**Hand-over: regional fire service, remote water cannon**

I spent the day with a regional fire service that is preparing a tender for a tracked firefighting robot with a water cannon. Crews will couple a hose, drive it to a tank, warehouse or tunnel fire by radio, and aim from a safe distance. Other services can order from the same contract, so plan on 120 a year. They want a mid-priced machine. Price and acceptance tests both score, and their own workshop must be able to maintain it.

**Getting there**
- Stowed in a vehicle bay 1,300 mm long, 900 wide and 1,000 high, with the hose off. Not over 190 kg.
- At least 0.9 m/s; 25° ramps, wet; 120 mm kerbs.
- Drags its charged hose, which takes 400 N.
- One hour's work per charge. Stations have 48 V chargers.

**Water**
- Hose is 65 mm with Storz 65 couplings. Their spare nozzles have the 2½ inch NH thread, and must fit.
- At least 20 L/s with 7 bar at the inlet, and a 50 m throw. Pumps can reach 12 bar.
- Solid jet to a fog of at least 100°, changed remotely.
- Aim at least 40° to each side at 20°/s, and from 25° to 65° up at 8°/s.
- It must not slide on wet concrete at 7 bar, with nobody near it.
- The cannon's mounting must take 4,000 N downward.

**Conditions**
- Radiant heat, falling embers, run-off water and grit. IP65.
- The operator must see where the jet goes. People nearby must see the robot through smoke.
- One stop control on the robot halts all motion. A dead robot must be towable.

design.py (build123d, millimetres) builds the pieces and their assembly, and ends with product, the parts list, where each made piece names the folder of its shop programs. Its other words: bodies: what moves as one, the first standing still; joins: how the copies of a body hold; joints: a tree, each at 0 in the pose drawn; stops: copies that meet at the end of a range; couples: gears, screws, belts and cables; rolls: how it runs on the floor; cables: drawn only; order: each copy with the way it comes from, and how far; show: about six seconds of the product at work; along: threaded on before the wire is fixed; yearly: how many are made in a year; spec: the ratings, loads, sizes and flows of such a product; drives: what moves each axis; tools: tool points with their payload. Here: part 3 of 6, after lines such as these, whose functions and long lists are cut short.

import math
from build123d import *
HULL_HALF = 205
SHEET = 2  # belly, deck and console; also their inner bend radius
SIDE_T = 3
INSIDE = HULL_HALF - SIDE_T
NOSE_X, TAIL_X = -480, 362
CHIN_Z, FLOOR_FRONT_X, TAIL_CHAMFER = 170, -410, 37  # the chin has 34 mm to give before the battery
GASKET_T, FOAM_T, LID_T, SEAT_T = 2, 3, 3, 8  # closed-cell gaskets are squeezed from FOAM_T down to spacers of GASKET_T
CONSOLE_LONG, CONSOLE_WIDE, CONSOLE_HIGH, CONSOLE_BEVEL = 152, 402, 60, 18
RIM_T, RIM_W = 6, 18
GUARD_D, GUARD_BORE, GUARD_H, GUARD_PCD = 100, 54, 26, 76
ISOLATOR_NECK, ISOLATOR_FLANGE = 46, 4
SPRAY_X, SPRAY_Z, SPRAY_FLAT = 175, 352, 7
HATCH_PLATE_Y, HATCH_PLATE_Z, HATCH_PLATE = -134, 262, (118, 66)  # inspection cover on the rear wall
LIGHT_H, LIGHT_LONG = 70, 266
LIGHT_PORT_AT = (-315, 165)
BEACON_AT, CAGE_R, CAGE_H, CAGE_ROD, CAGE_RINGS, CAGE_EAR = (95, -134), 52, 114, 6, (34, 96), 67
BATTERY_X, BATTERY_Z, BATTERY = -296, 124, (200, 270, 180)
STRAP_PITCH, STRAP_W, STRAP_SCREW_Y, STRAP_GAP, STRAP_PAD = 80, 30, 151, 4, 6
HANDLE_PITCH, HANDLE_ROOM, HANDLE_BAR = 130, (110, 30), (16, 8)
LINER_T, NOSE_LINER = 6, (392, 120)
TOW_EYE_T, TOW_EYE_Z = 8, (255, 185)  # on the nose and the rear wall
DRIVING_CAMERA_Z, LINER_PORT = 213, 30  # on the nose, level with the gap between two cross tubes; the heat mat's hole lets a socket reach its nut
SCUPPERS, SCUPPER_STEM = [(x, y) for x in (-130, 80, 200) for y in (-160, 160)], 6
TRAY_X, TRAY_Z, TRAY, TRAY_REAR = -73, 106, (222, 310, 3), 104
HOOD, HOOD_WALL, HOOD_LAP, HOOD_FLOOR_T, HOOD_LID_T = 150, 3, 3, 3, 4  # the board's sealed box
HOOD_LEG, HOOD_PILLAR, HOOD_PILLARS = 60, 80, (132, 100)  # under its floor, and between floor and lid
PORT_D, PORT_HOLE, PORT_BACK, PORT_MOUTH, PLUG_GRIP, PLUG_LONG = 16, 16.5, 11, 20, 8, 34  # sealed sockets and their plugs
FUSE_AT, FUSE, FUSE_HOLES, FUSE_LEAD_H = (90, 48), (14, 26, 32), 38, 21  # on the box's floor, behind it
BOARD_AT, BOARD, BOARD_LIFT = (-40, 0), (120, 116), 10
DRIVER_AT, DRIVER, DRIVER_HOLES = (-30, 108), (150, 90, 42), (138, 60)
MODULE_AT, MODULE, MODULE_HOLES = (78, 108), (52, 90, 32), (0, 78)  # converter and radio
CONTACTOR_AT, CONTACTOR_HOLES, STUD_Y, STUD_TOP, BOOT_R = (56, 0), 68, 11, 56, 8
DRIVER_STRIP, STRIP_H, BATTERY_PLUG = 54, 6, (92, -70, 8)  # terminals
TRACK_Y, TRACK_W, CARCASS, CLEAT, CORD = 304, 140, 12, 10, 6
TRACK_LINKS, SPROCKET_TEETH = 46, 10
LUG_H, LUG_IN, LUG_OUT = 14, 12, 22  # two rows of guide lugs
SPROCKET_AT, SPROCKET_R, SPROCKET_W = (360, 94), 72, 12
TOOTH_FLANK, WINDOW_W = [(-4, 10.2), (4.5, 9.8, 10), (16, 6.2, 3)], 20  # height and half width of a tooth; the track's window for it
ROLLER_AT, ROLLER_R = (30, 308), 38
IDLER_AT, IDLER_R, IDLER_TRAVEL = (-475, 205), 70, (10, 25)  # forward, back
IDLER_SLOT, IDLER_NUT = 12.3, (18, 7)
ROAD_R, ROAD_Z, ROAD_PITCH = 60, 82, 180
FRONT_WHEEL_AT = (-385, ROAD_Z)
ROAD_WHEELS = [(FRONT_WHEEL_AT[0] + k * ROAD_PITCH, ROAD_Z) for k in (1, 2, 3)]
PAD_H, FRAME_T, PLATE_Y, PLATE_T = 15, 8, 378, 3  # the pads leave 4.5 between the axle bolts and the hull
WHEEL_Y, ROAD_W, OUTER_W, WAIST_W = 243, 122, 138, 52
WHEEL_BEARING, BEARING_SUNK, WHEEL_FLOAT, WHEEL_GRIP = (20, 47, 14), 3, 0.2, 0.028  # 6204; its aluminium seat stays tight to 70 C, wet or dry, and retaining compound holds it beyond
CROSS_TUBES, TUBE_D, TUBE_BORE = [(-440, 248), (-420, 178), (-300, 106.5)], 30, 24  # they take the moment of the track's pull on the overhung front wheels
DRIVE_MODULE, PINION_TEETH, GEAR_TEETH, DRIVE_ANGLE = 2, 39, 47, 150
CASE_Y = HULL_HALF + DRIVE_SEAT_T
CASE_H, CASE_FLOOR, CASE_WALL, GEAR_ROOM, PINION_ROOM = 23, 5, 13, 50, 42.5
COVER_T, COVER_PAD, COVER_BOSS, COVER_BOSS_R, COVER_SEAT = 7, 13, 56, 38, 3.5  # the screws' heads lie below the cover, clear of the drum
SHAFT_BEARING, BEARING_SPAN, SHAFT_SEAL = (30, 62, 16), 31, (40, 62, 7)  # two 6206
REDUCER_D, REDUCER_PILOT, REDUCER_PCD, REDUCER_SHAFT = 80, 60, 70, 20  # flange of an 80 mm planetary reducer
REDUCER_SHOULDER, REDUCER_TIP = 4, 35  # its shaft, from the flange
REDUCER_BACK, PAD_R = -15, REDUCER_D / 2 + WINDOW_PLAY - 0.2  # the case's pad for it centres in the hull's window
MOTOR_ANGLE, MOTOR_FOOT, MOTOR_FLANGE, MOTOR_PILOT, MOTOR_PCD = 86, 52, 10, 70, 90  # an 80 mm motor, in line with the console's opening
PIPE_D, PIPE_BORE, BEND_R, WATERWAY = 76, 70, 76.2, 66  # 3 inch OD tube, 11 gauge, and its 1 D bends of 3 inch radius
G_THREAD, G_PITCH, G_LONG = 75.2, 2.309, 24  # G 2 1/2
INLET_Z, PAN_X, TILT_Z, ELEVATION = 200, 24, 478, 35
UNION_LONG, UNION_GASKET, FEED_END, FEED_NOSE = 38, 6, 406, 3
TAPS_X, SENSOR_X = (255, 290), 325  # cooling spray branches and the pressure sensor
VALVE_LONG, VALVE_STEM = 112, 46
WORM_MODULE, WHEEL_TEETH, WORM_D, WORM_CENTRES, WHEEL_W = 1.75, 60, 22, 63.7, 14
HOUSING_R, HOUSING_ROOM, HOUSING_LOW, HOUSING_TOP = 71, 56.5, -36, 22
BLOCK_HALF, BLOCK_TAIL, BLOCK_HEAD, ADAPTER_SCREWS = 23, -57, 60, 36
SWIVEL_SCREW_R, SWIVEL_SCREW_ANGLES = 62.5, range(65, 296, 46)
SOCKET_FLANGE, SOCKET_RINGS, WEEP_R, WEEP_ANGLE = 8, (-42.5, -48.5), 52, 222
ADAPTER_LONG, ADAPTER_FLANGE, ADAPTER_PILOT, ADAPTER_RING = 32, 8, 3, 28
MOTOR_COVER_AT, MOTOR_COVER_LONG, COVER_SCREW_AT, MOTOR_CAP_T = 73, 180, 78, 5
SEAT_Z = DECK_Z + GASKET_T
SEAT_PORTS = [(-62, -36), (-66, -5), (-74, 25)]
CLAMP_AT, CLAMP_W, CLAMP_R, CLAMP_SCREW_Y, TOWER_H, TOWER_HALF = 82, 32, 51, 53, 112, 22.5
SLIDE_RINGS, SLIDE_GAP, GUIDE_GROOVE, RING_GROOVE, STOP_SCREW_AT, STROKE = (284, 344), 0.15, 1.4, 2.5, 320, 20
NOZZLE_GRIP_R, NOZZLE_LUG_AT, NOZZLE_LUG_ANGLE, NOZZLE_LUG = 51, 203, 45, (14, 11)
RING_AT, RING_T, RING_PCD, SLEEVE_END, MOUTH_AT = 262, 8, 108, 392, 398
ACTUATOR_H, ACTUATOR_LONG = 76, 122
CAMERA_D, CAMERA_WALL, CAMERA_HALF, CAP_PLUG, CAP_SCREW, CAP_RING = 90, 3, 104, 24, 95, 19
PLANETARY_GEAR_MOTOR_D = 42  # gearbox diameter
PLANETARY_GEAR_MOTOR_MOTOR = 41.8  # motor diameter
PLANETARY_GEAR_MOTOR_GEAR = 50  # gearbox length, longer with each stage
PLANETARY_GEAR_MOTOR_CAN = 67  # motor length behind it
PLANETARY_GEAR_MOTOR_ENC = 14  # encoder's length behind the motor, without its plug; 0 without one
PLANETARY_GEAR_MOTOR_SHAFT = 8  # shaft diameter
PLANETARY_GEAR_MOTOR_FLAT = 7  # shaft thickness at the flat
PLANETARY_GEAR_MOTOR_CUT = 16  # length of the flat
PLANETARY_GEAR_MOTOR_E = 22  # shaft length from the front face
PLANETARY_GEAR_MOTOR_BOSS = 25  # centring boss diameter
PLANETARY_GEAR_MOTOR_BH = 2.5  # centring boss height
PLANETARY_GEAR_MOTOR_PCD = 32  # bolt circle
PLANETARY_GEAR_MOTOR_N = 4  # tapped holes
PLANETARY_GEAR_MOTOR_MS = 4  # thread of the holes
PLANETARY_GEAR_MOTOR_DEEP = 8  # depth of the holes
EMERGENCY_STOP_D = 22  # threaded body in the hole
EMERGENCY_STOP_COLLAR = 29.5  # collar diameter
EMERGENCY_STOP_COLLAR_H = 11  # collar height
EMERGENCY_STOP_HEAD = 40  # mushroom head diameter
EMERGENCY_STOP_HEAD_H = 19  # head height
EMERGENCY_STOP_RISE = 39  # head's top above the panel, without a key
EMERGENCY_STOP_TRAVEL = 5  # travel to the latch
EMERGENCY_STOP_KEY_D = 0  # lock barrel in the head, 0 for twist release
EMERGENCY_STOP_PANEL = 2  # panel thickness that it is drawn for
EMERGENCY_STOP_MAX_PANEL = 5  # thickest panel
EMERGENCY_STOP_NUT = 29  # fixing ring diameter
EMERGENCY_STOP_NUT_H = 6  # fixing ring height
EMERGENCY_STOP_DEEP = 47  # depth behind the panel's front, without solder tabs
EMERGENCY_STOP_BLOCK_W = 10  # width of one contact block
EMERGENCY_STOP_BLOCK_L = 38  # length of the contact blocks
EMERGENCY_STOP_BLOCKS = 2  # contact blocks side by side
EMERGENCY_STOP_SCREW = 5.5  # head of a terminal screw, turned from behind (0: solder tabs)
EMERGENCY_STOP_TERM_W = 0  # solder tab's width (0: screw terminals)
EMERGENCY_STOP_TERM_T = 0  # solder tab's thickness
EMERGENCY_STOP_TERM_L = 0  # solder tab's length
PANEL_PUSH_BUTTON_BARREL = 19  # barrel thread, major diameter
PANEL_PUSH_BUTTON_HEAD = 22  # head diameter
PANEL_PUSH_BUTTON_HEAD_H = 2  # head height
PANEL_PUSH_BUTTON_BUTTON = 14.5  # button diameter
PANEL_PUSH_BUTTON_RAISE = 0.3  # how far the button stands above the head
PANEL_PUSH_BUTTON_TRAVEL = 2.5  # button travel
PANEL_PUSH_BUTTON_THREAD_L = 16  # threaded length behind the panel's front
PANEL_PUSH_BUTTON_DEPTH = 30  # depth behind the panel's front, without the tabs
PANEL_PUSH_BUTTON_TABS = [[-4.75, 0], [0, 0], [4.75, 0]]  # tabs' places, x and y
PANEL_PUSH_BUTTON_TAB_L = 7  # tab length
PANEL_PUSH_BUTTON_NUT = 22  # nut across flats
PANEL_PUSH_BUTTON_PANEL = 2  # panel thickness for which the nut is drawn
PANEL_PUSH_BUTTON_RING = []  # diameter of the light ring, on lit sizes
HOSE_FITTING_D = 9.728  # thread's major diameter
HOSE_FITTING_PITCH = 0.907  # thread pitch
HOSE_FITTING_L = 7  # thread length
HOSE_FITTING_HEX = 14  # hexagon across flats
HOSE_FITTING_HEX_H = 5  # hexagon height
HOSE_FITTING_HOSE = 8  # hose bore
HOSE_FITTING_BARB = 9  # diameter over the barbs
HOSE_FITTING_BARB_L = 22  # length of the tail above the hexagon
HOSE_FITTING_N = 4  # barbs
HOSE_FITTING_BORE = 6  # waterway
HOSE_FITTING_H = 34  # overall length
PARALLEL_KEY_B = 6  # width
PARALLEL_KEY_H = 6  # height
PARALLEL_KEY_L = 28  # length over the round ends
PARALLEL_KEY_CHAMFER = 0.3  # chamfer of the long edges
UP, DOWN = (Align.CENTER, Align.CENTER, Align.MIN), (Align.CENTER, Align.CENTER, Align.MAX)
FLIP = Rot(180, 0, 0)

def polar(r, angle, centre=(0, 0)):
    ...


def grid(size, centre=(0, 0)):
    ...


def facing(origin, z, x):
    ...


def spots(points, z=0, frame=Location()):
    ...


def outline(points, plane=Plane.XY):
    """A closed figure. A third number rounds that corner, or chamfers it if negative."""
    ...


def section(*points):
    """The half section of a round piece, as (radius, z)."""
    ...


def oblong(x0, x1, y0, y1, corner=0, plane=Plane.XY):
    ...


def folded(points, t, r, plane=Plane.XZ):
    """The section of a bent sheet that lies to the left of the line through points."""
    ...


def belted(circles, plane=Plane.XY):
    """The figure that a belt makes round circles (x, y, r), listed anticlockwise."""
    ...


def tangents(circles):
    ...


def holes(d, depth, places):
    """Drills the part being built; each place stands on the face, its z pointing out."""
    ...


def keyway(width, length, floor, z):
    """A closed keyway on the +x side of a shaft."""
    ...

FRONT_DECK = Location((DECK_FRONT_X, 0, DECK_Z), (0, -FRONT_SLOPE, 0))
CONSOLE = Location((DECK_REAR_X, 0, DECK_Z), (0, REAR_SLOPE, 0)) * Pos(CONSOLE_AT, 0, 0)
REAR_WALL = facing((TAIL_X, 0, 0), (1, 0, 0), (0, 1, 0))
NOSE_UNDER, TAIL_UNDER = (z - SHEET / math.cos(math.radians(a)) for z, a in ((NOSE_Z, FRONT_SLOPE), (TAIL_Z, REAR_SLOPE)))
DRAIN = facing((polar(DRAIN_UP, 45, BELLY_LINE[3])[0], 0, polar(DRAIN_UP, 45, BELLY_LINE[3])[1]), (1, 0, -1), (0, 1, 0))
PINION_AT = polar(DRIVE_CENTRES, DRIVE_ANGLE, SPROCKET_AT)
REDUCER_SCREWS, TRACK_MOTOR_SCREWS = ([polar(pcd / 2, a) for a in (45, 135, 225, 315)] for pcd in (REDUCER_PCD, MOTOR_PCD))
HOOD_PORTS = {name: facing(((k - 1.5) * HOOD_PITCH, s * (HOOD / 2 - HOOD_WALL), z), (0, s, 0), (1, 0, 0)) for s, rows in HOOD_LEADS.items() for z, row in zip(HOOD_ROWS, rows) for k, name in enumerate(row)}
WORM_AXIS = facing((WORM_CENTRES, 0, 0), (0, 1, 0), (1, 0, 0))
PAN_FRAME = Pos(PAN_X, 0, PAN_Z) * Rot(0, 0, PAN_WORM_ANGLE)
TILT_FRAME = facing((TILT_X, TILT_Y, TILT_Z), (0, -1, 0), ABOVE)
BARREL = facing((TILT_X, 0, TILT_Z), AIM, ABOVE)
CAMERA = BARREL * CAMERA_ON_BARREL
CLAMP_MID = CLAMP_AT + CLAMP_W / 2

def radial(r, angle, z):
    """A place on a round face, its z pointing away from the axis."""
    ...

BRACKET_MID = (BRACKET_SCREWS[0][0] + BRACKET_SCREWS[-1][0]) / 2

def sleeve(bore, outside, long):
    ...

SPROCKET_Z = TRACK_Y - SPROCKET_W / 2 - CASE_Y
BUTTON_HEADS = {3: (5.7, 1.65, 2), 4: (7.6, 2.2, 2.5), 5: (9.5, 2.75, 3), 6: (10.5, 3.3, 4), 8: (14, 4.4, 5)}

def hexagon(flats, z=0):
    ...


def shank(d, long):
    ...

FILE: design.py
def button_screw(d, long):  # ISO 7380
    head, high, key = BUTTON_HEADS[d]
    with BuildPart() as screw:
        revolve(section((0, 0), (head / 2, 0), (head / 2, 0.2 * high), (0.4 * head, 0.7 * high), (0.25 * head, high), (0, high)), axis=Axis.Z)
        revolve(shank(d, long), axis=Axis.Z)
        extrude(hexagon(key, high), amount=-0.65 * high, mode=Mode.SUBTRACT)
    return screw.part


def set_screw(d, long):  # ISO 4026
    with BuildPart() as screw:
        revolve(shank(d, long), axis=Axis.Z)
        extrude(hexagon(d / 2), amount=-0.4 * d, mode=Mode.SUBTRACT)
    return screw.part


def nut(d, flats, high):
    with BuildPart() as body:
        extrude(hexagon(flats), amount=high)
        holes(d, high, [Pos(0, 0, high)])
    return body.part


def make_lock_nut():  # ISO 7040 M10
    with BuildPart() as body:
        add(nut(10, 16, 8.4))
        revolve(section((5, 8.4), (7.5, 8.4), (7.5, 11.4, 1), (5, 11.4)), axis=Axis.Z)
    return body.part


def make_idler_nut():  # DIN 508, M10 for a slot of 12
    wide, high = IDLER_NUT
    with BuildPart() as body:
        Box(wide, wide, high, align=DOWN)
        Box(wide, 11.7, high, align=UP)
        holes(10, 2 * high, [Pos(0, 0, high)])
    return body.part


def clinch_nut(d, neck, outside, high):
    with BuildPart() as body:
        revolve(section((d / 2, -0.9), (neck / 2, -0.9), (neck / 2, 0), (outside / 2, 0), (outside / 2, high), (d / 2, high)), axis=Axis.Z)
    return body.part


def blind_nut(d, neck, outside, high):
    """A self-clinching nut whose far end is closed."""
    with BuildPart() as body:
        revolve(section((d / 2, -0.9), (neck / 2, -0.9), (neck / 2, 0), (outside / 2, 0), (outside / 2, high, -1), (0, high), (0, high - 2.5), (d / 2, high - 2.5)), axis=Axis.Z)
    return body.part


def o_ring(bore, cord):
    with BuildPart() as ring:
        Torus((bore + cord) / 2, cord / 2)
    return ring.part


def inner_ring(bore, outside, wide):
    return sleeve(bore, bore + 0.32 * (outside - bore), wide)


def outer_ring(bore, outside, wide):  # with its balls and both seals
    lip, race = bore / 2 + 0.17 * (outside - bore), outside / 2 - 0.14 * (outside - bore)
    with BuildPart() as ring:
        revolve(section((lip, 0.4), (race, 0.4), (race, 0), (outside / 2, 0, -0.3), (outside / 2, wide, -0.3), (race, wide), (race, wide - 0.4), (lip, wide - 0.4)), axis=Axis.Z)
    return ring.part


def shaft_seal(bore, outside, wide):  # the air side lies on z = 0
    r, rim = bore / 2 - 0.3, outside / 2 + 0.12
    with BuildPart() as seal:
        revolve(section((r, 0.3), (r + 1.5, 0), (rim, 0, -0.6), (rim, wide, -0.6), (rim - 2.2, wide), (rim - 2.2, 2), (r + 2.4, 2), (r + 2.4, wide - 0.5), (r + 1.5, wide - 0.5), (r, wide - 2), (r + 1.2, 2), (r, 0.9)), axis=Axis.Z)
    return seal.part


def parallel_key(wide, high, long):  # DIN 6885 A, standing on the keyway's floor
    with BuildPart() as key:
        extrude(keyway(wide, long, 0, 0), amount=high)
    return key.part


def square_key(wide, high, long):  # DIN 6885 B
    with BuildPart() as key:
        Box(high, wide, long, align=(Align.MIN, Align.CENTER, Align.CENTER))
    return key.part


def make_gland():  # M12 x 1.5
    with BuildPart() as gland:
        revolve(section((3.5, -8), (6, -8), (6, 5.5), (8.35, 5.5), (8.35, 22, 3), (3.5, 22)), axis=Axis.Z)
        add(nut(7, 15, 3.5))
    return gland.part


STANDOFF_LONG = PLATE_Y - CASE_Y - CASE_H - COVER_PAD


def standoff(d, flats, long):  # male and female
    with BuildPart() as post:
        extrude(hexagon(flats), amount=long)
        revolve(shank(d, 9), axis=Axis.Z)
        holes(d, 14, [Pos(0, 0, long)])
    return post.part


def make_board_standoff():  # self-clinching, closed at its foot
    with BuildPart() as post:
        Cylinder(2.1, BOARD_LIFT, align=UP)
        holes(3, 6, [Pos(0, 0, BOARD_LIFT)])
    return post.part


def make_lead_socket():  # fitted from behind with its lead on it; its O-ring and contacts are inside
    r, floor = PORT_D / 2, PORT_MOUTH - PLUG_GRIP
    with BuildPart() as socket:
        revolve(section((0, -PORT_BACK), (7, -PORT_BACK), (7, -3), (11, -3), (11, 0), (r, 0), (r, PORT_MOUTH, -0.5), (6, PORT_MOUTH), (6, floor), (0, floor)), axis=Axis.Z)
        extrude(oblong(5, 6.5, -1, 1, plane=Plane.XY.offset(floor)), amount=PLUG_GRIP)  # its key
    return socket.part


def make_lead_plug():  # one with its coupling ring
    with BuildPart() as plug:
        revolve(section((0, -PLUG_GRIP), (5.9, -PLUG_GRIP, -0.5), (5.9, 0), (PORT_D / 2, 0), (PORT_D / 2, -PLUG_GRIP), (10.5, -PLUG_GRIP, -0.5), (10.5, 8, -0.5), (9, 8), (9, PLUG_LONG - 10), (6, PLUG_LONG), (0, PLUG_LONG)), axis=Axis.Z)
        extrude(oblong(4.8, 6.5, -1.2, 1.2), amount=-PLUG_GRIP, mode=Mode.SUBTRACT)
    return plug.part


def make_fuse_holder():  # with its blade fuse under the cap
    with BuildPart() as holder:
        with BuildSketch():
            SlotCenterToCenter(FUSE_HOLES, 10, rotation=90)
        extrude(amount=3)
        extrude(oblong(-FUSE[0] / 2, FUSE[0] / 2, -FUSE[1] / 2, FUSE[1] / 2, 3), amount=FUSE[2])
        holes(4.5, 3, spots(grid((0, FUSE_HOLES)), 3))
    return holder.part


TRACK_WHEELS = [(*SPROCKET_AT, SPROCKET_R), (*ROLLER_AT, ROLLER_R), (*IDLER_AT, IDLER_R), (*FRONT_WHEEL_AT, ROAD_R)]


def track_runs():
    """The cords' way round the wheels: for each its wheel, where its wrap starts, the wrap and the run after it."""
    runs = tangents(TRACK_WHEELS)
    return [(a, before[2], math.radians((normal - before[2]) % 360) * (a[2] + CORD), math.sqrt(math.dist(a[:2], b[:2]) ** 2 - (a[2] - b[2]) ** 2)) for before, (a, b, normal) in zip(runs[-1:] + runs, runs)]


TRACK_LONG = sum(wrap + run for _, _, wrap, run in track_runs())
TRACK_PITCH = TRACK_LONG / TRACK_LINKS


def on_track(s, out):
    """The point s along the track from a sprocket tooth, and so far out from its inner face."""
    s = (s + math.radians((DRIVE_ANGLE - track_runs()[0][1]) % (360 / SPROCKET_TEETH)) * (SPROCKET_R + CORD)) % TRACK_LONG
    for (x, z, r), start, wrap, run in track_runs():
        if s <= wrap + run:
            angle = start + math.degrees(min(s, wrap) / (r + CORD))
            return polar(max(s - wrap, 0), angle + 90, polar(r + out, angle, (x, z)))
        s -= wrap + run


def track_row(shape, shift):
    return [Face(Wire.make_polygon([on_track((k + shift) * TRACK_PITCH + s, out) for s, out in shape][::-1])) for k in range(TRACK_LINKS)]


def make_track():
    top = CARCASS + CLEAT
    cleat = lambda half: [(-half - 3, CARCASS - 4), (half + 3, CARCASS - 4), (half, top), (0, top), (-half, top)]
    lug = [(-13, 3), (13, 3), (6, -LUG_H), (-6, -LUG_H)]
    window = [(-12.5, -3), (12.5, -3), (9, CARCASS + 2), (-9, CARCASS + 2)]  # between two of them a drive bar lies bare
    with BuildPart() as track:
        extrude(belted([(x, z, r + CARCASS) for x, z, r in TRACK_WHEELS]) - belted(TRACK_WHEELS), amount=TRACK_W / 2, both=True)
        for shape, start, end in ((cleat(15), -TRACK_W / 2, -LUG_OUT), (cleat(10), -LUG_OUT, LUG_OUT), (cleat(15), LUG_OUT, TRACK_W / 2), (lug, -LUG_OUT, -LUG_IN), (lug, LUG_IN, LUG_OUT)):
            extrude([Pos(0, 0, start) * face for face in track_row(shape, 0.5)], amount=end - start, dir=(0, 0, 1), clean=False)
        extrude(track_row(window, 0), amount=WINDOW_W / 2, both=True, mode=Mode.SUBTRACT)
    return track.part


MOTOR_AXIS = facing((0, 0, -113), (1, 0, 0), (0, 0, 1))


def make_track_reducer():
    with BuildPart() as case:
        revolve(section((12.6, -20), (12.6, 3), (REDUCER_PILOT / 2, 3, -0.5), (REDUCER_PILOT / 2, 0), (REDUCER_D / 2, 0, -0.5), (REDUCER_D / 2, -73), (0, -73), (0, -20)), axis=Axis.Z)
        extrude(oblong(-40, 40, -40, 40, 6, Plane(MOTOR_AXIS * Pos(0, 0, -40))), amount=40 + MOTOR_FOOT)
        holes(6, 13, spots(REDUCER_SCREWS))
        holes(MOTOR_PILOT + 0.06, 4, [MOTOR_AXIS * Pos(0, 0, MOTOR_FOOT)])
        holes(5, 13, spots(TRACK_MOTOR_SCREWS, MOTOR_FOOT, MOTOR_AXIS))
    return case.part


def make_reducer_shaft():
    shoulder, end = REDUCER_SHOULDER, REDUCER_TIP
    with BuildPart() as shaft:
        revolve(section((0, -20), (12.5, -20), (12.5, shoulder), (REDUCER_SHAFT / 2, shoulder), (REDUCER_SHAFT / 2, end, -0.5), (0, end)), axis=Axis.Z)
        extrude(keyway(PARALLEL_KEY_B, PARALLEL_KEY_L, REDUCER_SHAFT / 2 - 3.5, (shoulder + end) / 2), amount=4, mode=Mode.SUBTRACT)
        holes(6, 16, [Pos(0, 0, end)])
    return shaft.part


def make_track_motor():  # its keyed shaft plugs into the reducer
    with BuildPart() as motor:
        extrude(oblong(-40, 40, -40, 40, 6, Plane.XY.offset(MOTOR_FOOT)), amount=MOTOR_FLANGE)
        extrude(oblong(-40, 40, -40, 40, -25, Plane.XY.offset(MOTOR_FOOT)), amount=112)
        with Locations((0, 0, MOTOR_FOOT)):
            Cylinder(MOTOR_PILOT / 2, 3, align=DOWN)
        holes(5.5, MOTOR_FLANGE, spots(TRACK_MOTOR_SCREWS, MOTOR_FOOT + MOTOR_FLANGE))
        with Locations((46, 0, 140)):
            Box(12, 40, 30)  # sockets for phases and Hall sensors
    return motor.part


def make_track_brake():
    with BuildPart() as brake:
        revolve(section((0, 164), (38, 164), (38, 204, 3), (0, 204)), axis=Axis.Z)
    return brake.part


def module(size, screws, inset, strip, fins=0):
    """A potted unit on a flanged base, with a strip of keyed sockets on top."""
    with BuildPart() as unit:
        extrude(oblong(-size[0] / 2, size[0] / 2, -size[1] / 2, size[1] / 2, 3), amount=3)
        extrude(oblong(inset[0] - size[0] / 2, size[0] / 2 - inset[0], inset[1] - size[1] / 2, size[1] / 2 - inset[1], 3), amount=size[2])
        if fins:
            with Locations((0, 0, size[2])), GridLocations(0, 9, 1, fins):
                Box(size[0], 5, 16, mode=Mode.SUBTRACT)
        with Locations((strip, 0, 3)):
            Box(16, 62, size[2] + STRIP_H - 3, align=UP)
        holes(4.5, 3, spots(grid(screws), 3))
    return unit.part


def make_motor_driver():
    return module(DRIVER, DRIVER_HOLES, (12, 0), DRIVER_STRIP, 8)


def make_converter():
    return module(MODULE, MODULE_HOLES, (0, 12), 0, 6)


def make_radio():
    return module(MODULE, MODULE_HOLES, (0, 12), 0)


def make_contactor():
    with BuildPart() as contactor:
        with BuildSketch():
            SlotCenterToCenter(CONTACTOR_HOLES, 14, rotation=90)
        extrude(amount=3)
        Cylinder(24, 42, align=UP)
        with Locations(*grid((0, 2 * STUD_Y))):
            Cylinder(BOOT_R, STUD_TOP, align=UP)  # rubber boots over the studs
        holes(4.5, 3, spots(grid((0, CONTACTOR_HOLES)), 3))
    return contactor.part


def make_battery():
    with BuildPart() as pack:
        Box(*BATTERY, align=UP)
        fillet(pack.edges(), 6)
        with Locations((BATTERY_PLUG[0] - 18, BATTERY_PLUG[1], BATTERY[2])):
            Box(36, 48, 2 * BATTERY_PLUG[2], align=UP)  # keyed plugs for load and charger
        with Locations((BATTERY_PLUG[0] - 18, -10, BATTERY[2])):
            Box(22, 50, 12, align=UP)  # both fuses under their cap
        (long, high), (wide, thick) = HANDLE_ROOM, HANDLE_BAR
        with BuildSketch(Plane.YZ):
            with Locations(*grid((HANDLE_PITCH, 0), (0, BATTERY[2]))):
                add(folded([(-long / 2, 0), (-long / 2, high), (long / 2, high), (long / 2, 0)], thick, 6, Plane.XY))
        extrude(amount=wide / 2, both=True)  # a handle for each hand
    return pack.part


def studded(profile, stud, long, bore=0):
    """A round part that is held in one hole by its threaded stud."""
    with BuildPart() as part:
        revolve(section((0, -long), (stud / 2, -long), (stud / 2, 0), *profile), axis=Axis.Z)
        if bore:
            holes(bore, long, [Pos(0, 0, -long) * FLIP])
    return part.part


def make_whip_aerial():
    return studded([(10, 0), (10, 14, -3), (5, 14), (5, 60), (2.5, 66), (2.5, 138), (5.5, 142), (5.5, 188), (1.8, 194), (1.8, 374), (3, 376), (3, 384, 2), (0, 384)], 12, 12)


def make_stub_aerial():
    return studded([(10, 0), (10, 14, -3), (7, 14), (5.5, 110, 4), (0, 110)], 12, 12)


def make_breather_drain():
    return studded([(8.5, 0), (8.5, 7, 2), (0, 7)], 12, 10, 6)


def make_scupper_valve():  # its rim presses on the floor from below: it lets water out, and neither water nor dust in
    r = SCUPPER_STEM / 2
    with BuildPart() as valve:
        revolve(section((0, -SHEET - 5), (r - 1, -SHEET - 5), (r + 1.2, -SHEET - 1), (r + 1.2, -SHEET), (r, -SHEET), (r, 0), (23, 0), (25, -0.3), (25, 0.8), (8, 2.5), (0, 2.5)), axis=Axis.Z)
    return valve.part


WEEP_TAIL, WEEP_OUTLET_LONG, SENSOR_H = 10, 10, 52


def hose_tail(z):
    """The barbed end of a fitting for a 4 mm hose."""
    return [(2, z), (2, z + 5), (2.3, z + 5), (1.9, z + WEEP_TAIL), (1.3, z + WEEP_TAIL)]


def make_weep_barb():  # M5
    with BuildPart() as barb:
        add(nut(2.6, 7, 4))
        revolve(section((1.3, -5), (2.5, -5, -0.4), (2.5, 4), *hose_tail(4)), axis=Axis.Z)
    return barb.part


def make_weep_outlet():  # M12, its head outside
    with BuildPart() as outlet:
        revolve(section((1.3, -3), (8.5, -3, -1), (8.5, 0), (6, 0), (6, WEEP_OUTLET_LONG, -0.5), *hose_tail(WEEP_OUTLET_LONG)), axis=Axis.Z)
    return outlet.part


def make_pressure_sensor():  # G 1/8, with an M12 socket on top
    with BuildPart() as sensor:
        add(studded([(9, 0), (9, SENSOR_H - 12, -1), (6, SENSOR_H - 12), (6, SENSOR_H), (0, SENSOR_H)], HOSE_FITTING_D, HOSE_FITTING_L, 3))
        extrude(hexagon(19), amount=8)
    return sensor.part


def heat_mat(long, wide):
    with BuildPart() as mat:
        extrude(oblong(-long / 2, long / 2, -wide / 2, wide / 2, 5), amount=LINER_T)
    return mat.part


def make_nose_liner():
    with BuildPart() as mat:
        add(heat_mat(*NOSE_LINER))
        holes(LINER_PORT, LINER_T, spots([(0, DRIVING_CAMERA_Z - (CHIN_Z + NOSE_UNDER) / 2)], LINER_T))
    return mat.part


def make_driving_camera():  # its window is sunk behind a rim, and the tracks stand out further ahead
    return studded([(24, 0), (24, 50, -2), (18, 50), (16, 46), (0, 46)], 12, 12)


def make_spray_nozzle():  # its swirl vane is inside
    with BuildPart() as nozzle:
        revolve(shank(6, 7), axis=Axis.Z)
        holes(1.8, 7, [Location()])
        Box(6, 1, 1, align=DOWN, mode=Mode.SUBTRACT)
    return nozzle.part


def make_beacon_base():
    return studded([(44, 0), (44, 34, -2), (0, 34)], 12, 18, 6)


def make_beacon_lens():
    with BuildPart() as lens:
        revolve(section((40, 34), (43, 34), (42, 98, 8), (0, 98), (0, 95), (39, 95, 5)), axis=Axis.Z)
    return lens.part


def make_charge_socket():
    return studded([(17, 0), (17, 5), (15, 5), (15, 14), (17, 14), (17, 54, 5), (0, 54)], 24, 18)


def make_service_socket():
    return studded([(10, 0), (10, 4), (8, 4), (8, 7), (10, 7), (10, 18, 3), (0, 18)], 16, 14)


def make_battery_gauge():
    with BuildPart() as gauge:
        extrude(oblong(-8, 8, -22, 22, 3), amount=4)
        Cylinder(6, 12, align=DOWN)
    return gauge.part


def panel_switch(size, neck, long):
    with BuildPart() as switch:
        with Locations((0, 0, -LID_T)):
            Box(*size, align=DOWN)
            Cylinder(neck / 2, LID_T + long, align=UP)
    return switch.part


def make_toggle_switch():
    return panel_switch((28, 16, 24), 12, 6)


def make_toggle_boot():
    with BuildPart() as boot:
        extrude(hexagon(16), amount=4)
        revolve(section((0, 4), (7.5, 4), (7.5, 8), (4, 12), (3.5, 20, 3), (0, 20)), axis=Axis.Z)
        holes(12, 7, [FLIP])
    return boot.part


def make_main_switch():  # the guard's two screws hold its flange under the panel
    with BuildPart() as switch:
        with Locations((0, 0, -LID_T)):
            Box(48, 48, 42, align=DOWN)
            Cylinder(ISOLATOR_NECK / 2, LID_T + 4, align=UP)
        extrude(oblong(-GUARD_PCD / 2 - 8, GUARD_PCD / 2 + 8, -28, 28, 8, Plane.XY.offset(-LID_T)), amount=-ISOLATOR_FLANGE)
        holes(5.5, ISOLATOR_FLANGE, spots(grid((GUARD_PCD, 0)), -LID_T))
        holes(12.1, 18, [Pos(0, 0, 4)])
    return switch.part


def make_switch_knob():
    with BuildPart() as knob:
        revolve(section((0, -14), (6, -14), (6, 4), (22, 4), (22, 12), (0, 12)), axis=Axis.Z)
        extrude(oblong(-21, 21, -5, 5, 4, Plane.XY.offset(12)), amount=9)
    return knob.part


def make_light_bar():
    with BuildPart() as bar:
        extrude(outline([(-36, -36, 4), (38, -36, 34), (38, 36, 12), (-36, 36, 3)], Plane.XZ), amount=LIGHT_LONG / 2, both=True)
        extrude(oblong(-40, -32, -29, 29, plane=Plane.XZ), amount=LIGHT_LONG / 2 - 10, both=True, mode=Mode.SUBTRACT)
        holes(8, 16, [facing((0, s * LIGHT_LONG / 2, 0), (0, s, 0), (1, 0, 0)) for s in (-1, 1)])
    return bar.part


def make_light_lens():
    with BuildPart() as lens:
        extrude(oblong(-35, -32, -29, 29, plane=Plane.XZ), amount=LIGHT_LONG / 2 - 10, both=True)
    return lens.part


def pipe_bend(angle):
    """From the origin along z, turning toward x."""
    with BuildPart() as bend:
        with BuildSketch():
            Circle(PIPE_D / 2)
            Circle(PIPE_BORE / 2, mode=Mode.SUBTRACT)
        revolve(axis=Axis((BEND_R, 0, 0), (0, 1, 0)), revolution_arc=angle)
    return bend.part


def make_valve_body():  # G 2 1/2 at both ends
    r, end = G_THREAD / 2, VALVE_LONG
    with BuildPart() as body:
        revolve(section((r, 0), (50, 0, 3), (50, end - 30, 4), (46, end - 24), (46, end, -1), (r, end), (r, end - G_LONG), (32.5, end - G_LONG), (32.5, G_LONG), (r, G_LONG)), axis=Axis.Z)
        with Locations(radial(44, 0, VALVE_STEM)):
            Cylinder(17, 24, align=UP)
        holes(12.1, 110, [radial(68, 0, VALVE_STEM)])
    return body.part


def make_valve_disc():
    with BuildPart() as disc:
        Sphere(32.4)
        Box(70, 5, 70, mode=Mode.INTERSECT)
        with Locations(facing((-42, 0, 0), (1, 0, 0), (0, 0, 1))):
            Cylinder(6, 110, align=UP)
        revolve(outline([(68, 0), (68, 21, -2), (82, 23, 3), (82, 0)]), axis=Axis.X)
    return disc.part


def make_inlet_coupling():  # Storz 65, with a rib at each end of its grip
    with BuildPart() as half:
        revolve(section((32.5, -G_LONG), (G_THREAD / 2, -G_LONG), (G_THREAD / 2, 0), (45, 0), (45, 10), (52, 12, 1), (52, 20, 1), (49, 20), (49, 48), (52, 48, 1), (52, 56, 1), (47, 56), (47, 62), (32.5, 62)), axis=Axis.Z)
    return half.part


def make_hose_coupling():
    with BuildPart() as half:
        revolve(section((32.5, 62), (53, 62, -2), (53, 100, -3), (32.5, 100)), axis=Axis.Z)
        with Locations(*[radial(50, a, 84) for a in (0, 180)]):
            Box(26, 9, 18, align=UP)  # lugs for the spanner
    return half.part


def make_nozzle_lug():
    d, high = NOZZLE_LUG
    return studded([(d / 2, 0), (d / 2, high, 3), (0, high)], 6, 5)


def make_hose_tail():
    with BuildPart() as tail:
        revolve(section((32.5, 100), (49, 100), (49, 130, 4), (41, 136), (41, 148, -2), (32.5, 148)), axis=Axis.Z)
    return tail.part


HOSE_STRAIGHT, HOSE_BEND, HOSE_DROP = 230, 700, 15

def make_fire_hose():
    with BuildPart() as hose:
        with Locations((0, 0, 148)):
            add(sleeve(65, 72, HOSE_STRAIGHT - 148))
        with BuildSketch(Plane.XY.offset(HOSE_STRAIGHT)):
            Circle(36)
            Circle(32.5, mode=Mode.SUBTRACT)
        revolve(axis=Axis((-HOSE_BEND, 0, HOSE_STRAIGHT), (0, -1, 0)), revolution_arc=HOSE_DROP)
    return hose.part


def make_actuator_body():
    with BuildPart() as body:
        revolve(section((3, 0), (15, 0, -1), (15, ACTUATOR_LONG - 12, -3), (10, ACTUATOR_LONG - 12), (10, ACTUATOR_LONG), (6.05, ACTUATOR_LONG), (6.05, 60), (0, 60), (0, 12), (3, 12)), axis=Axis.Z)
    return body.part


ROD_END = RING_AT - CLAMP_AT - CLAMP_W


def make_actuator_rod():
    with BuildPart() as rod:
        revolve(section((0, 60 + STROKE), (6, 60 + STROKE), (6, ROD_END), (3, ROD_END), (3, ROD_END - 14), (0, ROD_END - 14)), axis=Axis.Z)
    return rod.part


def make_camera_module():
    with BuildPart() as camera:
        extrude(oblong(-19, 19, -31, 31, 4), amount=-2)
        Box(38, 38, 60, align=DOWN)
        Cylinder(14, 24, align=UP)
        holes(3.4, 2, spots(grid((0, 54))))
    return camera.part


def make_camera_window():
    with BuildPart() as glass:
        Cylinder(30, 4, align=UP)
    return glass.part


def dowel_pin(d, long):
    with BuildPart() as pin:
        revolve(section((0, 0), (d / 2, 0, -0.4), (d / 2, long, -0.4), (0, long)), axis=Axis.Z)
    return pin.part


def make_grease_nipple():  # DIN 71412 A, M6
    with BuildPart() as nipple:
        revolve(section((0, -5), (3, -5), (3, 3), (2.2, 5), (3.25, 8), (2, 10), (0, 10)), axis=Axis.Z)
        extrude(hexagon(7), amount=3)
    return nipple.part


def make_planetary_gear_motor_gearbox():
    with BuildPart() as box:
        with Locations((0, 0, -PLANETARY_GEAR_MOTOR_GEAR / 2)):
            Cylinder(PLANETARY_GEAR_MOTOR_D / 2, PLANETARY_GEAR_MOTOR_GEAR)
        chamfer(box.edges(), 0.4)
        with BuildSketch(Plane.XY.offset(-PLANETARY_GEAR_MOTOR_DEEP - 1), Plane.XY.offset(2 - PLANETARY_GEAR_MOTOR_GEAR)):
            Circle(PLANETARY_GEAR_MOTOR_D / 2)
            Circle(PLANETARY_GEAR_MOTOR_D / 2 - 0.4, mode=Mode.SUBTRACT)
        extrude(amount=0.5, mode=Mode.SUBTRACT)  # joints of front cover, ring gear and motor flange
        with Locations((0, 0, PLANETARY_GEAR_MOTOR_BH / 2)):
            Cylinder(PLANETARY_GEAR_MOTOR_BOSS / 2, PLANETARY_GEAR_MOTOR_BH)
        with PolarLocations(PLANETARY_GEAR_MOTOR_PCD / 2, PLANETARY_GEAR_MOTOR_N, 45):
            Cylinder(PLANETARY_GEAR_MOTOR_MS / 2, 2 * PLANETARY_GEAR_MOTOR_DEEP, mode=Mode.SUBTRACT)
        Cylinder(PLANETARY_GEAR_MOTOR_SHAFT / 2 + 0.1, 2 * PLANETARY_GEAR_MOTOR_DEEP, mode=Mode.SUBTRACT)
    return box.part


def make_planetary_gear_motor_motor():
    end = -PLANETARY_GEAR_MOTOR_GEAR - PLANETARY_GEAR_MOTOR_CAN
    with BuildPart() as motor:
        with Locations((0, 0, end + PLANETARY_GEAR_MOTOR_CAN / 2)):
            Cylinder(PLANETARY_GEAR_MOTOR_MOTOR / 2, PLANETARY_GEAR_MOTOR_CAN)
        fillet(motor.edges().group_by(Axis.Z)[0], PLANETARY_GEAR_MOTOR_MOTOR * 0.03)
        with Locations((0, 0, end + PLANETARY_GEAR_MOTOR_CAN * 0.45)):
            Cylinder(PLANETARY_GEAR_MOTOR_MOTOR / 2 + 0.08, PLANETARY_GEAR_MOTOR_CAN * 0.6)  # flux ring rolled round the can
        if PLANETARY_GEAR_MOTOR_ENC:
            with Locations((0, 0, end - PLANETARY_GEAR_MOTOR_ENC / 2)):
                Cylinder(PLANETARY_GEAR_MOTOR_MOTOR * 0.45, PLANETARY_GEAR_MOTOR_ENC)  # encoder under its cap
            with Locations((0, -PLANETARY_GEAR_MOTOR_MOTOR * 0.2, end - PLANETARY_GEAR_MOTOR_ENC - 2)):
                Box(15, 5, 5)  # six-way plug
            with Locations((0, -PLANETARY_GEAR_MOTOR_MOTOR * 0.2, end - PLANETARY_GEAR_MOTOR_ENC - 3)):
                Box(13, 3.6, 4, mode=Mode.SUBTRACT)
        else:
            with Locations((0, 0, end - 1)):
                Cylinder(PLANETARY_GEAR_MOTOR_MOTOR * 0.16, 2)  # rear bearing
            with Locations((PLANETARY_GEAR_MOTOR_MOTOR * 0.33, 0, end - 2.5), (-PLANETARY_GEAR_MOTOR_MOTOR * 0.33, 0, end - 2.5)):
                Box(0.5, PLANETARY_GEAR_MOTOR_MOTOR * 0.09, 7)  # terminals
    return motor.part


PAN_MOTOR_END = -PLANETARY_GEAR_MOTOR_GEAR - PLANETARY_GEAR_MOTOR_CAN - PLANETARY_GEAR_MOTOR_ENC
PAN_LEAD = radial(PLANETARY_GEAR_MOTOR_MOTOR / 2 + 6, 270, PAN_MOTOR_END + PLANETARY_GEAR_MOTOR_ENC / 2)


def make_pan_motor():  # its encoder lies in the sealed housing, and its lead is potted in
    r = PLANETARY_GEAR_MOTOR_MOTOR / 2
    with BuildPart() as motor:
        revolve(section((0, PAN_MOTOR_END), (r, PAN_MOTOR_END, -1), (r, -PLANETARY_GEAR_MOTOR_GEAR), (0, -PLANETARY_GEAR_MOTOR_GEAR)), axis=Axis.Z)
        with Locations(PAN_LEAD):
            Cylinder(5, 8, align=DOWN)
    return motor.part


def make_planetary_gear_motor_shaft():
    with BuildPart() as shaft:
        with Locations((0, 0, (PLANETARY_GEAR_MOTOR_E - PLANETARY_GEAR_MOTOR_DEEP) / 2)):
            Cylinder(PLANETARY_GEAR_MOTOR_SHAFT / 2, PLANETARY_GEAR_MOTOR_E + PLANETARY_GEAR_MOTOR_DEEP)
        chamfer(shaft.edges().group_by(Axis.Z)[-1], 0.4)
        with Locations((PLANETARY_GEAR_MOTOR_FLAT, 0, PLANETARY_GEAR_MOTOR_E - PLANETARY_GEAR_MOTOR_CUT / 2)):
            Box(PLANETARY_GEAR_MOTOR_SHAFT, PLANETARY_GEAR_MOTOR_SHAFT, PLANETARY_GEAR_MOTOR_CUT, mode=Mode.SUBTRACT)  # the flat
    return shaft.part


def make_emergency_stop_body():
    with BuildPart() as body:
        Cylinder(EMERGENCY_STOP_COLLAR / 2, EMERGENCY_STOP_COLLAR_H, align=(Align.CENTER, Align.CENTER, Align.MIN))
        fillet(body.edges().group_by(Axis.Z)[-1], 1.2)
        Cylinder(EMERGENCY_STOP_D / 2, EMERGENCY_STOP_MAX_PANEL + EMERGENCY_STOP_NUT_H + 2, rotation=(180, 0, 0), align=(Align.CENTER, Align.CENTER, Align.MIN))
        with Locations((0, 0, EMERGENCY_STOP_COLLAR_H)):
            Cylinder(0.41 * EMERGENCY_STOP_D + 0.15, 2 * EMERGENCY_STOP_TRAVEL + 2, mode=Mode.SUBTRACT)  # the head's stem slides here
    return body.part


def make_emergency_stop_head():
    with BuildPart() as head:
        with Locations((0, 0, EMERGENCY_STOP_RISE - EMERGENCY_STOP_HEAD_H / 2)):
            Cylinder(EMERGENCY_STOP_HEAD / 2, EMERGENCY_STOP_HEAD_H)
        fillet(head.edges().group_by(Axis.Z)[-1], 0.5 * EMERGENCY_STOP_HEAD_H)
        fillet(head.edges().group_by(Axis.Z)[0], 1.5)
        with Locations((0, 0, EMERGENCY_STOP_COLLAR_H - 0.8)):
            Cylinder(0.41 * EMERGENCY_STOP_D, EMERGENCY_STOP_RISE - EMERGENCY_STOP_COLLAR_H - 2, align=(Align.CENTER, Align.CENTER, Align.MIN))
        if EMERGENCY_STOP_KEY_D:
            with Locations((0, 0, EMERGENCY_STOP_RISE - 1)):
                Cylinder(EMERGENCY_STOP_KEY_D / 2, 5, align=(Align.CENTER, Align.CENTER, Align.MIN))
            with Locations((0, 0, EMERGENCY_STOP_RISE + 4)):
                Box(2, 0.55 * EMERGENCY_STOP_KEY_D, 6, mode=Mode.SUBTRACT)  # keyway
        else:
            with BuildSketch(Plane.XY.offset(EMERGENCY_STOP_RISE)):  # arrows that show the way to turn
                for a in (0, 120, 240):
                    SlotArc(CenterArc((0, 0), 0.19 * EMERGENCY_STOP_HEAD, a, 60), 0.035 * EMERGENCY_STOP_HEAD)
                    with Locations(Location((0.19 * EMERGENCY_STOP_HEAD * math.cos(math.radians(a)), 0.19 * EMERGENCY_STOP_HEAD * math.sin(math.radians(a)), 0), (0, 0, a + 30))):
                        RegularPolygon(0.07 * EMERGENCY_STOP_HEAD, 3)
            extrude(amount=-0.7, mode=Mode.SUBTRACT)
    return head.part


def make_emergency_stop_nut():
    with BuildPart() as nut:
        with Locations((0, 0, -EMERGENCY_STOP_PANEL - EMERGENCY_STOP_NUT_H / 2)):
            Cylinder(EMERGENCY_STOP_NUT / 2, EMERGENCY_STOP_NUT_H)
            with PolarLocations(EMERGENCY_STOP_NUT / 2, 12):
                Cylinder(0.05 * EMERGENCY_STOP_NUT, EMERGENCY_STOP_NUT_H, mode=Mode.SUBTRACT)
            Cylinder(EMERGENCY_STOP_D / 2, EMERGENCY_STOP_NUT_H, mode=Mode.SUBTRACT)
    return nut.part


def make_emergency_stop_contacts():
    top = -EMERGENCY_STOP_MAX_PANEL - EMERGENCY_STOP_NUT_H - 2
    with BuildPart() as contacts:
        with Locations((0, 0, top - 3)):
            Box(EMERGENCY_STOP_COLLAR, EMERGENCY_STOP_COLLAR, 6)  # coupling on the body's end
        fillet(contacts.edges().filter_by(Axis.Z), 2)
        with Locations((0, 0, (top - 6 - EMERGENCY_STOP_DEEP) / 2)):
            with GridLocations(EMERGENCY_STOP_BLOCK_W, 0, EMERGENCY_STOP_BLOCKS, 1):
                Box(EMERGENCY_STOP_BLOCK_W - 0.3, EMERGENCY_STOP_BLOCK_L, EMERGENCY_STOP_DEEP + top - 6)
        if EMERGENCY_STOP_SCREW:
            with GridLocations(EMERGENCY_STOP_BLOCK_W, EMERGENCY_STOP_BLOCK_L, EMERGENCY_STOP_BLOCKS, 2):
                with Locations((0, 0, 8 - EMERGENCY_STOP_DEEP)):
                    Box(4.5, 12, 4.5, mode=Mode.SUBTRACT)  # the wire goes in at the block's end
            with GridLocations(EMERGENCY_STOP_BLOCK_W, EMERGENCY_STOP_BLOCK_L - 10, EMERGENCY_STOP_BLOCKS, 2):
                with Locations((0, 0, -EMERGENCY_STOP_DEEP)):
                    Cylinder(EMERGENCY_STOP_SCREW / 2 + 0.5, 6, mode=Mode.SUBTRACT)
                with Locations((0, 0, 2.2 - EMERGENCY_STOP_DEEP)):
                    Cylinder(EMERGENCY_STOP_SCREW / 2, 2.4)  # terminal screw, sunk
                with Locations((0, 0, 1 - EMERGENCY_STOP_DEEP)):
                    Box(EMERGENCY_STOP_SCREW, 1, 1.6, mode=Mode.SUBTRACT)
        else:
            with Locations((0, 0, -EMERGENCY_STOP_DEEP - EMERGENCY_STOP_TERM_L / 2)):
                with GridLocations(EMERGENCY_STOP_BLOCK_W, EMERGENCY_STOP_BLOCK_L - 1.6 * EMERGENCY_STOP_TERM_W, EMERGENCY_STOP_BLOCKS, 2):
                    Box(EMERGENCY_STOP_TERM_W, EMERGENCY_STOP_TERM_T, EMERGENCY_STOP_TERM_L)
    return contacts.part


def make_panel_push_button_body():
    with BuildPart() as body:
        with Locations((0, 0, PANEL_PUSH_BUTTON_HEAD_H / 2)):
            Cylinder(PANEL_PUSH_BUTTON_HEAD / 2, PANEL_PUSH_BUTTON_HEAD_H)
        chamfer(body.edges().sort_by(Axis.Z)[-1], 0.8)
        with Locations((0, 0, -PANEL_PUSH_BUTTON_THREAD_L / 2)):
            Cylinder(PANEL_PUSH_BUTTON_BARREL / 2, PANEL_PUSH_BUTTON_THREAD_L)
        with Locations((0, 0, -PANEL_PUSH_BUTTON_DEPTH / 2)):
            Cylinder(PANEL_PUSH_BUTTON_BARREL / 2 - 1, PANEL_PUSH_BUTTON_DEPTH)  # plastic switch block
        with Locations(*[(x, y, -PANEL_PUSH_BUTTON_DEPTH - PANEL_PUSH_BUTTON_TAB_L / 2) for x, y in PANEL_PUSH_BUTTON_TABS]):
            Box(0.5, 2.2 if PANEL_PUSH_BUTTON_BARREL < 14 else 2.8, PANEL_PUSH_BUTTON_TAB_L)
        with Locations(*[Location((x, y, -PANEL_PUSH_BUTTON_DEPTH - PANEL_PUSH_BUTTON_TAB_L + 2), (0, 90, 0)) for x, y in PANEL_PUSH_BUTTON_TABS]):
            Cylinder(0.6, 1, mode=Mode.SUBTRACT)
        for ring in PANEL_PUSH_BUTTON_RING:  # light ring round the button
            with Locations((0, 0, PANEL_PUSH_BUTTON_HEAD_H)):
                Cylinder(ring / 2, 0.5, mode=Mode.SUBTRACT)
        with Locations((0, 0, PANEL_PUSH_BUTTON_HEAD_H - 2.6 - PANEL_PUSH_BUTTON_TRAVEL)):
            Cylinder(PANEL_PUSH_BUTTON_BUTTON / 2 + 0.1, 9, align=(Align.CENTER, Align.CENTER, Align.MIN), mode=Mode.SUBTRACT)
    return body.part


def make_panel_push_button_button():
    with BuildPart() as button:
        with Locations((0, 0, PANEL_PUSH_BUTTON_HEAD_H - 2.5)):
            Cylinder(PANEL_PUSH_BUTTON_BUTTON / 2, 2.5 + PANEL_PUSH_BUTTON_RAISE, align=(Align.CENTER, Align.CENTER, Align.MIN))
        fillet(button.edges().sort_by(Axis.Z)[-1], 0.25)
    return button.part


def make_panel_push_button_nut():
    with BuildPart() as nut:
        with BuildSketch(Plane.XY.offset(-PANEL_PUSH_BUTTON_PANEL)):
            RegularPolygon(PANEL_PUSH_BUTTON_NUT / 2, 6, major_radius=False)
            Circle(PANEL_PUSH_BUTTON_BARREL / 2 + 0.04, mode=Mode.SUBTRACT)
        extrude(amount=-3)
    return nut.part


def bore_circlip(thick, lug, back, hole, groove, gap):
    outer = groove / 2  # it presses on the groove's floor
    reach, across = outer - lug + hole, gap / 2 + hole  # a plier hole from the middle of the ring, and of the gap
    turn = math.asin(across / reach)
    with BuildPart() as ring:
        with BuildSketch() as flat:
            Circle(outer + back)
            with Locations((0, -0.2 * back)):
                Circle(outer - 0.8 * back, mode=Mode.SUBTRACT)  # off centre: the ring thins towards its lugs
            with Locations(Location((0, 0, 0), (0, 0, math.degrees(turn)))):
                with Locations((-gap / 4, -outer)):
                    Rectangle(2 * hole + gap / 2, 2 * lug)
            mirror(about=Plane.YZ)
            Circle(outer, mode=Mode.INTERSECT)
            Rectangle(gap, 2 * outer, align=(Align.CENTER, Align.MAX), mode=Mode.SUBTRACT)
            fillet(flat.vertices(), 0.2 * back)
            with Locations(*[(side * across, -reach * math.cos(turn)) for side in (-1, 1)]):
                Circle(hole / 2, mode=Mode.SUBTRACT)  # for the pliers
        extrude(amount=thick)
    return ring.part


def make_hose_fitting_fitting():
    with BuildPart() as fitting:
        with BuildSketch():
            RegularPolygon(HOSE_FITTING_HEX / 2, 6, major_radius=False)
        extrude(amount=HOSE_FITTING_HEX_H)
        Cone(HOSE_FITTING_HEX * 0.475 + 1.732 * HOSE_FITTING_HEX_H, HOSE_FITTING_HEX * 0.475, HOSE_FITTING_HEX_H, align=(Align.CENTER, Align.CENTER, Align.MIN), mode=Mode.INTERSECT)  # corners turned off
        with Locations((0, 0, -HOSE_FITTING_PITCH)):
            Cylinder(HOSE_FITTING_D / 2, HOSE_FITTING_L - HOSE_FITTING_PITCH, align=(Align.CENTER, Align.CENTER, Align.MAX))
        chamfer(fitting.edges().group_by(Axis.Z)[0], 0.6 * HOSE_FITTING_PITCH)
        Cylinder(HOSE_FITTING_D / 2 - 0.65 * HOSE_FITTING_PITCH, HOSE_FITTING_PITCH, align=(Align.CENTER, Align.CENTER, Align.MAX))  # the thread's run-out
        neck = 0.2 * HOSE_FITTING_BARB_L  # a plain neck, then the barbs
        pitch = (HOSE_FITTING_BARB_L - neck) / HOSE_FITTING_N
        with Locations((0, 0, HOSE_FITTING_HEX_H)):
            Cylinder(HOSE_FITTING_HOSE / 2, neck, align=(Align.CENTER, Align.CENTER, Align.MIN))
        with Locations(*[(0, 0, HOSE_FITTING_HEX_H + neck + k * pitch) for k in range(HOSE_FITTING_N)]):
            Cone(HOSE_FITTING_BARB / 2, HOSE_FITTING_HOSE / 2 - 0.1, pitch, align=(Align.CENTER, Align.CENTER, Align.MIN))
        Cylinder(HOSE_FITTING_BORE / 2, 3 * HOSE_FITTING_H, mode=Mode.SUBTRACT)
    return fitting.part


def make_parallel_key_key():
    with BuildPart() as key:
        with BuildSketch():
            SlotOverall(PARALLEL_KEY_L, PARALLEL_KEY_B)
        extrude(amount=PARALLEL_KEY_H)
        chamfer(key.faces().sort_by(Axis.Z)[0].edges() + key.faces().sort_by(Axis.Z)[-1].edges(), PARALLEL_KEY_CHAMFER)
    return key.part


# Where every copy stands; pieces of the running gear are listed left side first

SIDES = (-1, 1)
ORIGIN = Location()


def both(points, y, turn=0):
    """Places on the left and on the right side, with z pointing outward."""
    return [facing((x, s * y, z), (0, s, 0), (polar(1, turn)[0], 0, polar(1, turn)[1])) for s in SIDES for x, z in points]


def upright(y, thick):
    """Places for a plate that is the same on both sides, its inner face at y."""
    return [facing((0, at, 0), (0, -1, 0), (1, 0, 0)) for at in (-y, y + thick)]


def after(frames, *moves):
    return [frame * move for frame in frames for move in moves]


def flipped(places):
    return after(places, FLIP)


def along_feed(x):
    return facing((x, 0, INLET_Z), (1, 0, 0), (0, 0, 1))


PANEL = CONSOLE * Pos(0, 0, CONSOLE_HIGH + RIM_T + GASKET_T + LID_T)
INLET, REAR_HATCH = REAR_WALL * Pos(0, INLET_Z), REAR_WALL * Pos(HATCH_PLATE_Y, HATCH_PLATE_Z)
BATTERY_BAY, TRAY_FRAME = Pos(BATTERY_X, 0, BATTERY_Z), Pos(TRAY_X, 0, TRAY_Z)
STRAP_SCREWS = grid((STRAP_PITCH, 2 * STRAP_SCREW_Y))
LIGHT = Pos((FRONT_DECK * Pos(BRACKET_MID, 0, LIGHT_H)).position)
HOOD_FLOOR = TRAY_FRAME * Pos(*BOARD_AT, TRAY[2] + HOOD_LEG)
HOOD_FRAME, BOARD_FRAME = HOOD_FLOOR * Pos(0, 0, HOOD_FLOOR_T), HOOD_FLOOR * Rot(0, 0, 180)
PORTS = {**{name: HOOD_FRAME * at for name, at in HOOD_PORTS.items()}, **dict(zip(("seat aux", "seat pattern", "seat tilt"), spots(SEAT_PORTS, SEAT_Z))), "deck light": FRONT_DECK * Pos(*LIGHT_PORT_AT, -SHEET)}
BEACON = Pos(*BEACON_AT, SEAT_Z + SEAT_T)
CASES = both([SPROCKET_AT], CASE_Y, DRIVE_ANGLE)
PINIONS = both([PINION_AT], CASE_Y, DRIVE_ANGLE)
REDUCERS = both([PINION_AT], CASE_Y + REDUCER_BACK, MOTOR_ANGLE)
TRACK_MOTORS = after(REDUCERS, MOTOR_AXIS)
COVER_BEARINGS = after(CASES, Pos(0, 0, CASE_H), Pos(0, 0, CASE_H + BEARING_SPAN))
DRUMS = after(CASES, Pos(0, 0, SPROCKET_Z) * Rot(0, 180, 0), Pos(0, 0, SPROCKET_Z + SPROCKET_W))
OUTER_WHEELS = [IDLER_AT, FRONT_WHEEL_AT, ROLLER_AT]
ALL_WHEELS = OUTER_WHEELS + ROAD_WHEELS
WHEEL_WIDTHS = 2 * ([OUTER_W] * len(OUTER_WHEELS) + [ROAD_W] * len(ROAD_WHEELS))
WHEEL_BEARINGS = [at * Pos(0, 0, z) for at, wide in zip(both(ALL_WHEELS, WHEEL_Y), WHEEL_WIDTHS) for z in (BEARING_SUNK, wide - BEARING_SUNK - WHEEL_BEARING[2])]
WHEEL_ENDS = [at * Pos(0, 0, wide - BEARING_SUNK) for at, wide in zip(both(ALL_WHEELS[1:], WHEEL_Y), 2 * WHEEL_WIDTHS[1 : len(ALL_WHEELS)])]
SWIVELS = [PAN_FRAME, TILT_FRAME]
SPIGOTS = after(SWIVELS, Rot(0, 0, 180 / WHEEL_TEETH))
WORMS = after(SWIVELS, WORM_AXIS)
TILT_STOPS = SWIVEL_SCREW_ANGLES[2:5:2]
GEARMOTORS = flipped(after(WORMS, Pos(0, 0, BLOCK_HEAD + ADAPTER_LONG)))
MOTOR_CAP = WORMS[1] * Pos(0, 0, MOTOR_COVER_AT + MOTOR_COVER_LONG)
VALVE = along_feed(FEED_END - G_LONG)
COUPLING = VALVE * Pos(0, 0, VALVE_LONG)
CLAMP = BARREL * Pos(0, 0, CLAMP_MID)
ACTUATOR = BARREL * Pos(ACTUATOR_H, 0, CLAMP_AT + CLAMP_W)
SPRAYS = both([(SPRAY_X, SPRAY_Z)], HULL_HALF + 1.5, 90)
BARBS = flipped(after(SPRAYS, Pos(0, 0, -16))) + [Pos(x, 0, INLET_Z + 38.05) for x in TAPS_X]
WEEP_BARB, WEEP_OUTLET = flipped([PAN_FRAME * Pos(*polar(WEEP_R, WEEP_ANGLE), HOUSING_LOW - SOCKET_FLANGE), DRAIN])
CAMERA_FACE, CAMERA_TAIL = CAMERA * Pos(0, 0, CAMERA_HALF), CAMERA * Pos(0, 0, -CAMERA_HALF) * FLIP

PLACES = {
    "Belly": [ORIGIN],
    "Hull side": upright(INSIDE, SIDE_T),
    "Cross tube": [facing((x, -INSIDE, z), (0, 1, 0), (1, 0, 0)) for x, z in CROSS_TUBES],
    "Tow eye": [facing((x, s * (INSIDE - TOW_EYE_T / 2), z), (0, s, 0), (out, 0, 0)) for x, z, out in zip((NOSE_X, TAIL_X), TOW_EYE_Z, SIDES) for s in SIDES],
